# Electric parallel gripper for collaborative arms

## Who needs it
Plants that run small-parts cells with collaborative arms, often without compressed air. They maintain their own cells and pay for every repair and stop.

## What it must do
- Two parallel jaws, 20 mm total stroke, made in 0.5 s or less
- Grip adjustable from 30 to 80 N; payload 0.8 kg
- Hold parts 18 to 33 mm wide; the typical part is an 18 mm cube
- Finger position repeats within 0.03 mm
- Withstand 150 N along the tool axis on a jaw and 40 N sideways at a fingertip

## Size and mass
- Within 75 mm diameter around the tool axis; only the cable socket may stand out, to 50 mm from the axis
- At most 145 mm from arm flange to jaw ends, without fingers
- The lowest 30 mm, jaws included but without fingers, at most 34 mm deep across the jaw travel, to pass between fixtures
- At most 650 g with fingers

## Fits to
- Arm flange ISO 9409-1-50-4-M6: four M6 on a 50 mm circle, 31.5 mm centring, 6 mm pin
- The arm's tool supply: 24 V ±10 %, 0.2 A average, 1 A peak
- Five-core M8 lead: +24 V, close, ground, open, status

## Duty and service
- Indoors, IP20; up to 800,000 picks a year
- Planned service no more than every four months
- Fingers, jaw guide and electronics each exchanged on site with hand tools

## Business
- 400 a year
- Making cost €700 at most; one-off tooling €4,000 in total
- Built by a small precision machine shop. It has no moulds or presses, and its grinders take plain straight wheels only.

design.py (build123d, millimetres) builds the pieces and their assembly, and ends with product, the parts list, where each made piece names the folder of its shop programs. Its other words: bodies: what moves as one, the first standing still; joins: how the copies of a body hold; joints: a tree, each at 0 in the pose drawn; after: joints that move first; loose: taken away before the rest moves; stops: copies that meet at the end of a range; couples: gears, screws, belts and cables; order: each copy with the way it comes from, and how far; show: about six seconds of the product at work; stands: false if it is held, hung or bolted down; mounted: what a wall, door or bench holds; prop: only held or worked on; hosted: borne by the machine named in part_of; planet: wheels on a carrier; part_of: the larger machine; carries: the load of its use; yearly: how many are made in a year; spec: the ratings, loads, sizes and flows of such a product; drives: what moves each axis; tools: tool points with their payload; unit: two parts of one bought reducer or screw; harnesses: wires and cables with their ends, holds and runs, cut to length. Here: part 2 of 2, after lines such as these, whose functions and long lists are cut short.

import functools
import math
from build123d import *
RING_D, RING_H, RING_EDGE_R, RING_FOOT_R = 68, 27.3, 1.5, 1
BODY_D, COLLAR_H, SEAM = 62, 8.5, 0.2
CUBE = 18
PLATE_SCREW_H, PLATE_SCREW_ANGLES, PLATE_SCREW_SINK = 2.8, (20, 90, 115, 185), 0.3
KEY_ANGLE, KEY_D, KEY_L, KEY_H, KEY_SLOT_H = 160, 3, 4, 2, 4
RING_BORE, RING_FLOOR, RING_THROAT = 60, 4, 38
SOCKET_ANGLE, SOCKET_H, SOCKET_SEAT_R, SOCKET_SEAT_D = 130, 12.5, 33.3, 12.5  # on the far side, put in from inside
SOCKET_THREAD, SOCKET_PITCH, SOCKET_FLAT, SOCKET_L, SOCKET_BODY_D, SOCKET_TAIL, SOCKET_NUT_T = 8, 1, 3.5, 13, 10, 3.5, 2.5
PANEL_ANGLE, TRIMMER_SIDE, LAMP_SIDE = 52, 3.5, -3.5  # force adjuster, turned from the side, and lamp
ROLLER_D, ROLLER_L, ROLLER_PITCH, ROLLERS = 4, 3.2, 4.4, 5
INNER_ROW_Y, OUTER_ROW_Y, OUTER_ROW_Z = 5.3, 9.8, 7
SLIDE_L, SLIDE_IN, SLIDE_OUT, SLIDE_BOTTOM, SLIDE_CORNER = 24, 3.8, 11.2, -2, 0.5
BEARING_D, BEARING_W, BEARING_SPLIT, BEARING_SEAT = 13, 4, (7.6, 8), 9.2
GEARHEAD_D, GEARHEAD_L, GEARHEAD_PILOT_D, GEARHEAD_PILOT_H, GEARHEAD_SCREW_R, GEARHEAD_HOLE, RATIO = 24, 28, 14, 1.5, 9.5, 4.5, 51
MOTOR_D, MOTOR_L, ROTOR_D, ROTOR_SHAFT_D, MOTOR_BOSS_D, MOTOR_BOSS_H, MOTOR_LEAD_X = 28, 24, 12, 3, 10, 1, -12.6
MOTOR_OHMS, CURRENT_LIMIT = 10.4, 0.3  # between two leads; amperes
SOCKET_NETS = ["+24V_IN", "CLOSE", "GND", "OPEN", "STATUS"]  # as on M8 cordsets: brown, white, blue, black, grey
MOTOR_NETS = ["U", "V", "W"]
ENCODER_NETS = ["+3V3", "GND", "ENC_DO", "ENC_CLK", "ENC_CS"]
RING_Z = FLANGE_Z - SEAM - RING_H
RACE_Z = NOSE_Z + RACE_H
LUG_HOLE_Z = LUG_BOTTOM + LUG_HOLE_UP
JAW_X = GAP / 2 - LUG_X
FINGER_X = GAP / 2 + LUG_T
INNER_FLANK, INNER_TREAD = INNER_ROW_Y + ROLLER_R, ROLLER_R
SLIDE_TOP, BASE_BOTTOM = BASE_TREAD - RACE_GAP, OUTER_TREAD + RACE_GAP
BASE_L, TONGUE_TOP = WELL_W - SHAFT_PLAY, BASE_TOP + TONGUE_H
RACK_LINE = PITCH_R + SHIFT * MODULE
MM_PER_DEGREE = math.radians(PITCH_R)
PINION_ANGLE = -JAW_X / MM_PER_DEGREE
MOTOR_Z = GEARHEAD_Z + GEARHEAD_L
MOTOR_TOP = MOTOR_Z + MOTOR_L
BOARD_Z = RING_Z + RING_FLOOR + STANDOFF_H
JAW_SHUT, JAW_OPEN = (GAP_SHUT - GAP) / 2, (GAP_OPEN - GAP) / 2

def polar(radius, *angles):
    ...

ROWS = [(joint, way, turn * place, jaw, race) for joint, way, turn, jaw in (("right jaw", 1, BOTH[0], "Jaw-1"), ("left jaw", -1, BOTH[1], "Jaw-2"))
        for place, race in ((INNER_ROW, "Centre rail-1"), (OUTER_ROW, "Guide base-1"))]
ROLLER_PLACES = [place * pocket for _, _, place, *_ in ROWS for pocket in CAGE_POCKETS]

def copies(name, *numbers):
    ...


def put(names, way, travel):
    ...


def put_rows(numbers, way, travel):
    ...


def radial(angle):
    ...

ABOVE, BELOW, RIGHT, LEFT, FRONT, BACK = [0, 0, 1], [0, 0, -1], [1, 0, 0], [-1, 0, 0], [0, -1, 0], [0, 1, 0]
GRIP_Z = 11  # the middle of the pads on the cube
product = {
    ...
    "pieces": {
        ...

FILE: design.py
        "Cover screw": {"bought": "ISO10642 M2x4"},
        "Coupling screw": {"bought": "ISO4026 M3x3"},
    },
    "bodies": {
        "body": ["Housing-1"],
        "right jaw": ["Jaw-1", "Finger-1", "Finger screw-1", *copies("Finger pin", 1, 2)],
        "left jaw": ["Jaw-2", "Finger-2", "Finger screw-2", *copies("Finger pin", 3, 4)],
        "pinion": ["Pinion-1", "Bearing inner ring-1", "Coupling-1", *copies("Coupling screw", 1, 2), "Gearhead output-1"],
        "rotor": ["Motor rotor-1", "Encoder magnet-1"],
        **{f"cage {n}": copies("Roller cage", n) for n in (1, 2, 3, 4)},
        **{f"roller {n}": copies("Roller", n) for n, _ in enumerate(ROLLER_PLACES, 1)},
        "cube": ["Cube-1"],
    },
    "joints": [
        {"name": "right jaw", "type": "slide", "on": "body", "moves": "right jaw", "at": [JAW_X, (SLIDE_IN + SLIDE_OUT) / 2, RACE_Z + OUTER_ROW_Z / 2], "axis": RIGHT, "range": [JAW_SHUT, JAW_OPEN]},
        {"name": "left jaw", "type": "slide", "on": "body", "moves": "left jaw", "at": [-JAW_X, -(SLIDE_IN + SLIDE_OUT) / 2, RACE_Z + OUTER_ROW_Z / 2], "axis": LEFT, "range": [JAW_SHUT, JAW_OPEN]},
        {"name": "pinion", "type": "hinge", "on": "body", "moves": "pinion", "at": [0, 0, RACE_Z + BEARING_SEAT + BEARING_W / 2], "axis": BELOW},
        {"name": "rotor", "type": "hinge", "on": "body", "moves": "rotor", "at": [0, 0, MOTOR_Z + MOTOR_L / 2], "axis": BELOW},
        *[{"name": f"cage {n}", "type": "slide", "on": "body", "moves": f"cage {n}", "at": list(place.position + (0, 0, RACE_Z)), "axis": [side, 0, 0],
           "range": [JAW_SHUT / 2, JAW_OPEN / 2]} for n, (_, side, place, *_) in enumerate(ROWS, 1)],
        *[{"name": f"roller {k + 1}", "type": "hinge", "on": f"cage {k // ROLLERS + 1}", "moves": f"roller {k + 1}",
           "at": list(place.position + (0, 0, RACE_Z)), "axis": list(place.z_axis.direction)} for k, place in enumerate(ROLLER_PLACES)],
        {"name": "cube", "type": "slide", "on": "body", "moves": "cube", "at": [0, 0, CUBE / 2], "axis": FRONT, "range": [0, 40], "loose": True},
    ],
    "stops": [
        {"joint": "right jaw", "at": JAW_OPEN, "between": ["Jaw-1", "End stop-1"]},
        {"joint": "right jaw", "at": JAW_SHUT, "between": ["Jaw-1", "End stop-2"]},
        {"joint": "left jaw", "at": JAW_OPEN, "between": ["Jaw-2", "End stop-2"]},
        {"joint": "left jaw", "at": JAW_SHUT, "between": ["Jaw-2", "End stop-1"]},
    ],
    "couples": [
        {"follows": "pinion", "drive": "right jaw", "ratio": 1 / MM_PER_DEGREE, "between": ["Pinion-1", "Jaw-1"]},
        {"follows": "left jaw", "drive": "pinion", "ratio": MM_PER_DEGREE, "between": ["Jaw-2", "Pinion-1"]},
        {"follows": "rotor", "drive": "pinion", "ratio": RATIO, "between": ["Motor rotor-1", "Gearhead output-1"], "unit": True},
        # The rollers roll between jaw and rail as planets whose carrier, the cage, runs straight
        *[{"follows": f"cage {n}", "drive": drive, "ratio": 0.5, "between": [f"Roller-{n * ROLLERS}", rail], "friction": True, "planet": True}
          for n, (drive, *_, rail) in enumerate(ROWS, 1)],
        *[{"follows": f"roller {n}", "drive": drive, "ratio": math.degrees(1 / ROLLER_D), "between": [f"Roller-{n}", slide], "friction": True, "planet": True}
          for row, (drive, *_, slide, _) in enumerate(ROWS) for n in range(row * ROLLERS + 1, (row + 1) * ROLLERS + 1)],
    ],
    # Rated 5 W is 13.1 mN m at 3,650 rpm; x 51 x 0.72 = 0.48 N m at the pinion: 160 N in all, 80 N on each rack.
    # The current limit allows a quarter more. Running light, 4,060 rpm is 25 mm/s, a stroke in 0.41 s.
    # The racks' forces cancel at the pinion. With the peak on one finger, its bearing takes 280 N of the 430 it is rated for, and the gearhead's ball bearings 70 N.
    "drives": [{"joint": "right jaw", "by": ["Motor stator-1", "Motor rotor-1"], "rated": 160, "peak": 200, "speed": 25, "brake": False}],
    # +24 V: the arm's tool port, 0.2 A rated, 1 A peak, by the Socket harness to J1, fuse F1 (0.5 A, slow) and diode D1; it feeds the bridge U3.
    # +3.3 V: converter U1, 45 mA, for the microcontroller, the current amplifiers and, by the Encoder harness from J3, the angle sensor.
    # Motor: 10.4 ohm, 56 mN m/A, 0.09 to 0.23 A for a grip of 30 to 80 N; bridge U3 (2.5 A peak), J2, Motor harness. U7 and U8 read two phase currents at 4 V/A.
    # The bridge's comparator chops the current at 0.3 A whatever the program does, so a stalled winding takes 1 W at most.
    # Close, open and status: optocouplers U4 to U6, Socket harness. The inputs take sinking, sourcing and push-pull outputs; all five cores share the supply's ground.
    # There is no brake, fan or stop button: the arm halts the jaws by their signals, which keeps the grip, or cuts the tool supply, which lets go.
    "harnesses": [
        {"name": "Motor", "after": "Controller board-1",
         "ends": {"motor": {"on": "Motor stator-1", "by": "lead", "at": [MOTOR_LEAD_X, 0, MOTOR_TOP], "out": ABOVE, "row": BACK, "pitch": 1.2},
                  "ctl": {"board": "Controller board-1", "ref": "J2"}},
         "runs": [["motor", 34, [MOTOR_LEAD_X, 0, BOARD_Z + 5], "ctl"]],
         "wires": [[net, f"motor.{n}", f"ctl.{n}", f"AWG28 {colour} silicone", CURRENT_LIMIT]
                   for n, (net, colour) in enumerate(zip(MOTOR_NETS, ("yellow", "green", "blue")), 1)]},
        {"name": "Encoder", "after": "Controller board-1",
         "ends": {"enc": {"board": "Encoder board-1", "ref": "J1"}, "ctl": {"board": "Controller board-1", "ref": "J3"}},
         "runs": [["enc", 21, "ctl"]],
         "wires": [[net, f"enc.{n}", f"ctl.{n}", f"AWG30 {colour} PTFE", 0.02]
                   for n, (net, colour) in enumerate(zip(ENCODER_NETS, ("red", "black", "white", "yellow", "green")), 1)]},
        {"name": "Socket", "after": "Controller board-1",
         "ends": {"socket": {"on": "Socket-1", "by": "lead", "at": [*polar(RING_BORE / 2 - SOCKET_TAIL, SOCKET_ANGLE)[0], RING_Z + SOCKET_H],
                             "out": radial(SOCKET_ANGLE + 180), "row": radial(SOCKET_ANGLE - 90), "pitch": 1.1},
                  "ctl": {"board": "Controller board-1", "ref": "J1"}},
         "runs": [["socket", 30, "ctl"]],
         "wires": [[net, f"socket.{n}", f"ctl.{n}", f"AWG28 {colour} silicone", amps] for n, (net, colour, amps)
                   in enumerate(zip(SOCKET_NETS, ("brown", "white", "blue", "black", "grey"), (0.35, 0.005, 0.35, 0.005, 0.005)), 1)]},
    ],
    "tools": [{"on": "Finger-1", "at": [CUBE / 2, 0, GRIP_Z], "payload_kg": 0.8}],
    "order": [
        {"put": ["Housing-1"]},
        put("Body dowel-1", ABOVE, 20),
        {"group": "drive", "steps": [
            {"put": ["Gearhead case-1", "Gearhead output-1", "Motor stator-1", "Motor rotor-1"]},
            {"group": "pinion", "steps": [
                {"put": ["Pinion-1"]},
                put(["Bearing inner ring-1", "Bearing outer ring-1"], ABOVE, 15),
                put("Coupling-1", ABOVE, 15)]},
            put("@pinion", BELOW, 15),
            put(copies("Coupling screw", 1, 2), radial(PINION_ANGLE), 15),
            put("Encoder magnet-1", ABOVE, 10),
            put("Encoder mount-1", ABOVE, 10),
            put("Encoder board-1", ABOVE, 10),
            put(copies("Encoder screw", 1, 2), ABOVE, 15)]},
        put("@drive", ABOVE, 65),
        put(copies("Gearhead screw", 1, 2, 3, 4), BELOW, 45),
        {"group": "guide", "steps": [  # a matched set, stacked from below: each cage is laid into an open step; races and racks get lithium EP grease, NLGI 2
            {"put": ["Centre rail-1"]},
            put("Cover-1", BELOW, 10),
            put(copies("Cover screw", 1, 2), BELOW, 10),
            *put_rows((1, 3), ABOVE, 15),
            *[{"put": [jaw], "path": [[0, way * SEAM, SEAM], [way * 40, 0, 0]]} for jaw, way in (("Jaw-1", 1), ("Jaw-2", -1))],
            *put_rows((2, 4), ABOVE, 15),
            put("Guide base-1", ABOVE, 15),
            put(copies("Rail screw", 1, 2), ABOVE, 20),
            put("End stop-1", RIGHT, 10),
            put(copies("Stop screw", 1, 2), RIGHT, 10),
            put("End stop-2", LEFT, 10),
            put(copies("Stop screw", 3, 4), LEFT, 10)]},
        put("@guide", BELOW, 35),  # with both jaws equally far from the middle; the bearing enters its bore before the teeth meet
        put(copies("Face screw", 1, 2), FRONT, 25),
        put(copies("Face screw", 3, 4), BACK, 25),
        put("Collar-1", ABOVE, 30),
        put("Flange ring-1", ABOVE, 30),
        put(copies("Body screw", 1, 2, 3, 4), ABOVE, 45),
        put(copies("Standoff", 1, 2, 3), ABOVE, 35),
        put("Socket-1", radial(SOCKET_ANGLE + 180), 15),
        put("Socket nut-1", radial(SOCKET_ANGLE), 15),
        put("Light pipe-1", radial(PANEL_ANGLE), 15),
        put("Controller board-1", ABOVE, 25),
        put("Board lid-1", ABOVE, 25),
        put(copies("Board screw", 1, 2, 3), ABOVE, 25),
        put("Key pin-1", radial(KEY_ANGLE), 10),
        {"group": "arm plate", "steps": [{"put": ["Arm plate-1"]}, put("Locating pin-1", ABOVE, 15), put(copies("Arm screw", 1, 2), BELOW, 20)]},
        put("@arm plate", ABOVE, 15),
        *[put(f"Plate screw-{n}", radial(angle), 15) for n, angle in enumerate(PLATE_SCREW_ANGLES, 1)],
        {"group": "right finger", "steps": [{"put": ["Finger-1"]}, put(copies("Finger pin", 1, 2), LEFT, 10)]},
        put("@right finger", RIGHT, 30),
        put("Finger screw-1", RIGHT, 30),
        {"group": "left finger", "steps": [{"put": ["Finger-2"]}, put(copies("Finger pin", 3, 4), RIGHT, 10)]},
        put("@left finger", LEFT, 30),
        put("Finger screw-2", LEFT, 30),
        put("Cube-1", FRONT, 40),
    ],
    "show": [{"move": {"right jaw": JAW_OPEN}, "seconds": 1}, {"move": {"cube": 30}, "seconds": 0.8},
             {"move": {"right jaw": JAW_SHUT}, "seconds": 0.8}, {"move": {"right jaw": JAW_OPEN}, "seconds": 0.8},
             {"move": {"cube": 0}, "seconds": 0.8}, {"move": {"right jaw": 0}, "seconds": 1.2}, {"light": True, "seconds": 0.6}],
    "carries": [{"on": ["Finger-1", "Finger-2"], "newtons": 8}],
    "stands": False,
    "mounted": ["Arm plate-1"],
    "part_of": "collaborative robot arm",
    # Every screw inside the gripper is fitted with medium thread-locker; only the set screws list it
    "joins": [
        *[[f"Coupling screw-{n}", "Coupling-1", "glue"] for n in (1, 2)],
        ["Coupling-1", "Pinion-1", "press"], ["Coupling-1", "Gearhead output-1", "glue"], ["Bearing inner ring-1", "Pinion-1", "press"],
        ["Locating pin-1", "Arm plate-1", "press"], ["Body dowel-1", "Housing-1", "press"], ["Key pin-1", "Flange ring-1", "press"],
        ["Encoder magnet-1", "Motor rotor-1", "glue"], ["Light pipe-1", "Flange ring-1", "press"],
        *[[f"Finger pin-{n}", f"Finger-{(n + 1) // 2}", "press"] for n in (1, 2, 3, 4)],
    ],
    "spec": {"grams": 550, "size": [RING_D, RING_D, None], "volts": 24, "watts": 5, "ip": 20, "mates": [["Arm plate-1", "PCD 50"]],
             "work": [{"drive": "right jaw", "by": "motor", "out": "left jaw", "travel": JAW_OPEN - JAW_SHUT, "newtons": 80, "rated": 160}],
             "loads": [{"on": "Finger-1", "newtons": 80, "way": RIGHT, "at": [CUBE / 2, 0, GRIP_Z]},
                       {"on": "Finger-2", "newtons": 80, "way": LEFT, "at": [-CUBE / 2, 0, GRIP_Z]},
                       {"on": "Finger-1", "newtons": 40, "way": BACK, "at": [CUBE / 2, 0, GRIP_Z]},
                       {"on": "End stop-1", "newtons": 200, "way": RIGHT, "at": [BASE_L / 2, RACK_LINE, RACE_Z + (INNER_TREAD + SLIDE_TOP) / 2]},
                       {"on": "Jaw-1", "newtons": 150, "way": BELOW, "at": [FINGER_X, 0, RACE_Z + LUG_HOLE_Z]}]},
}
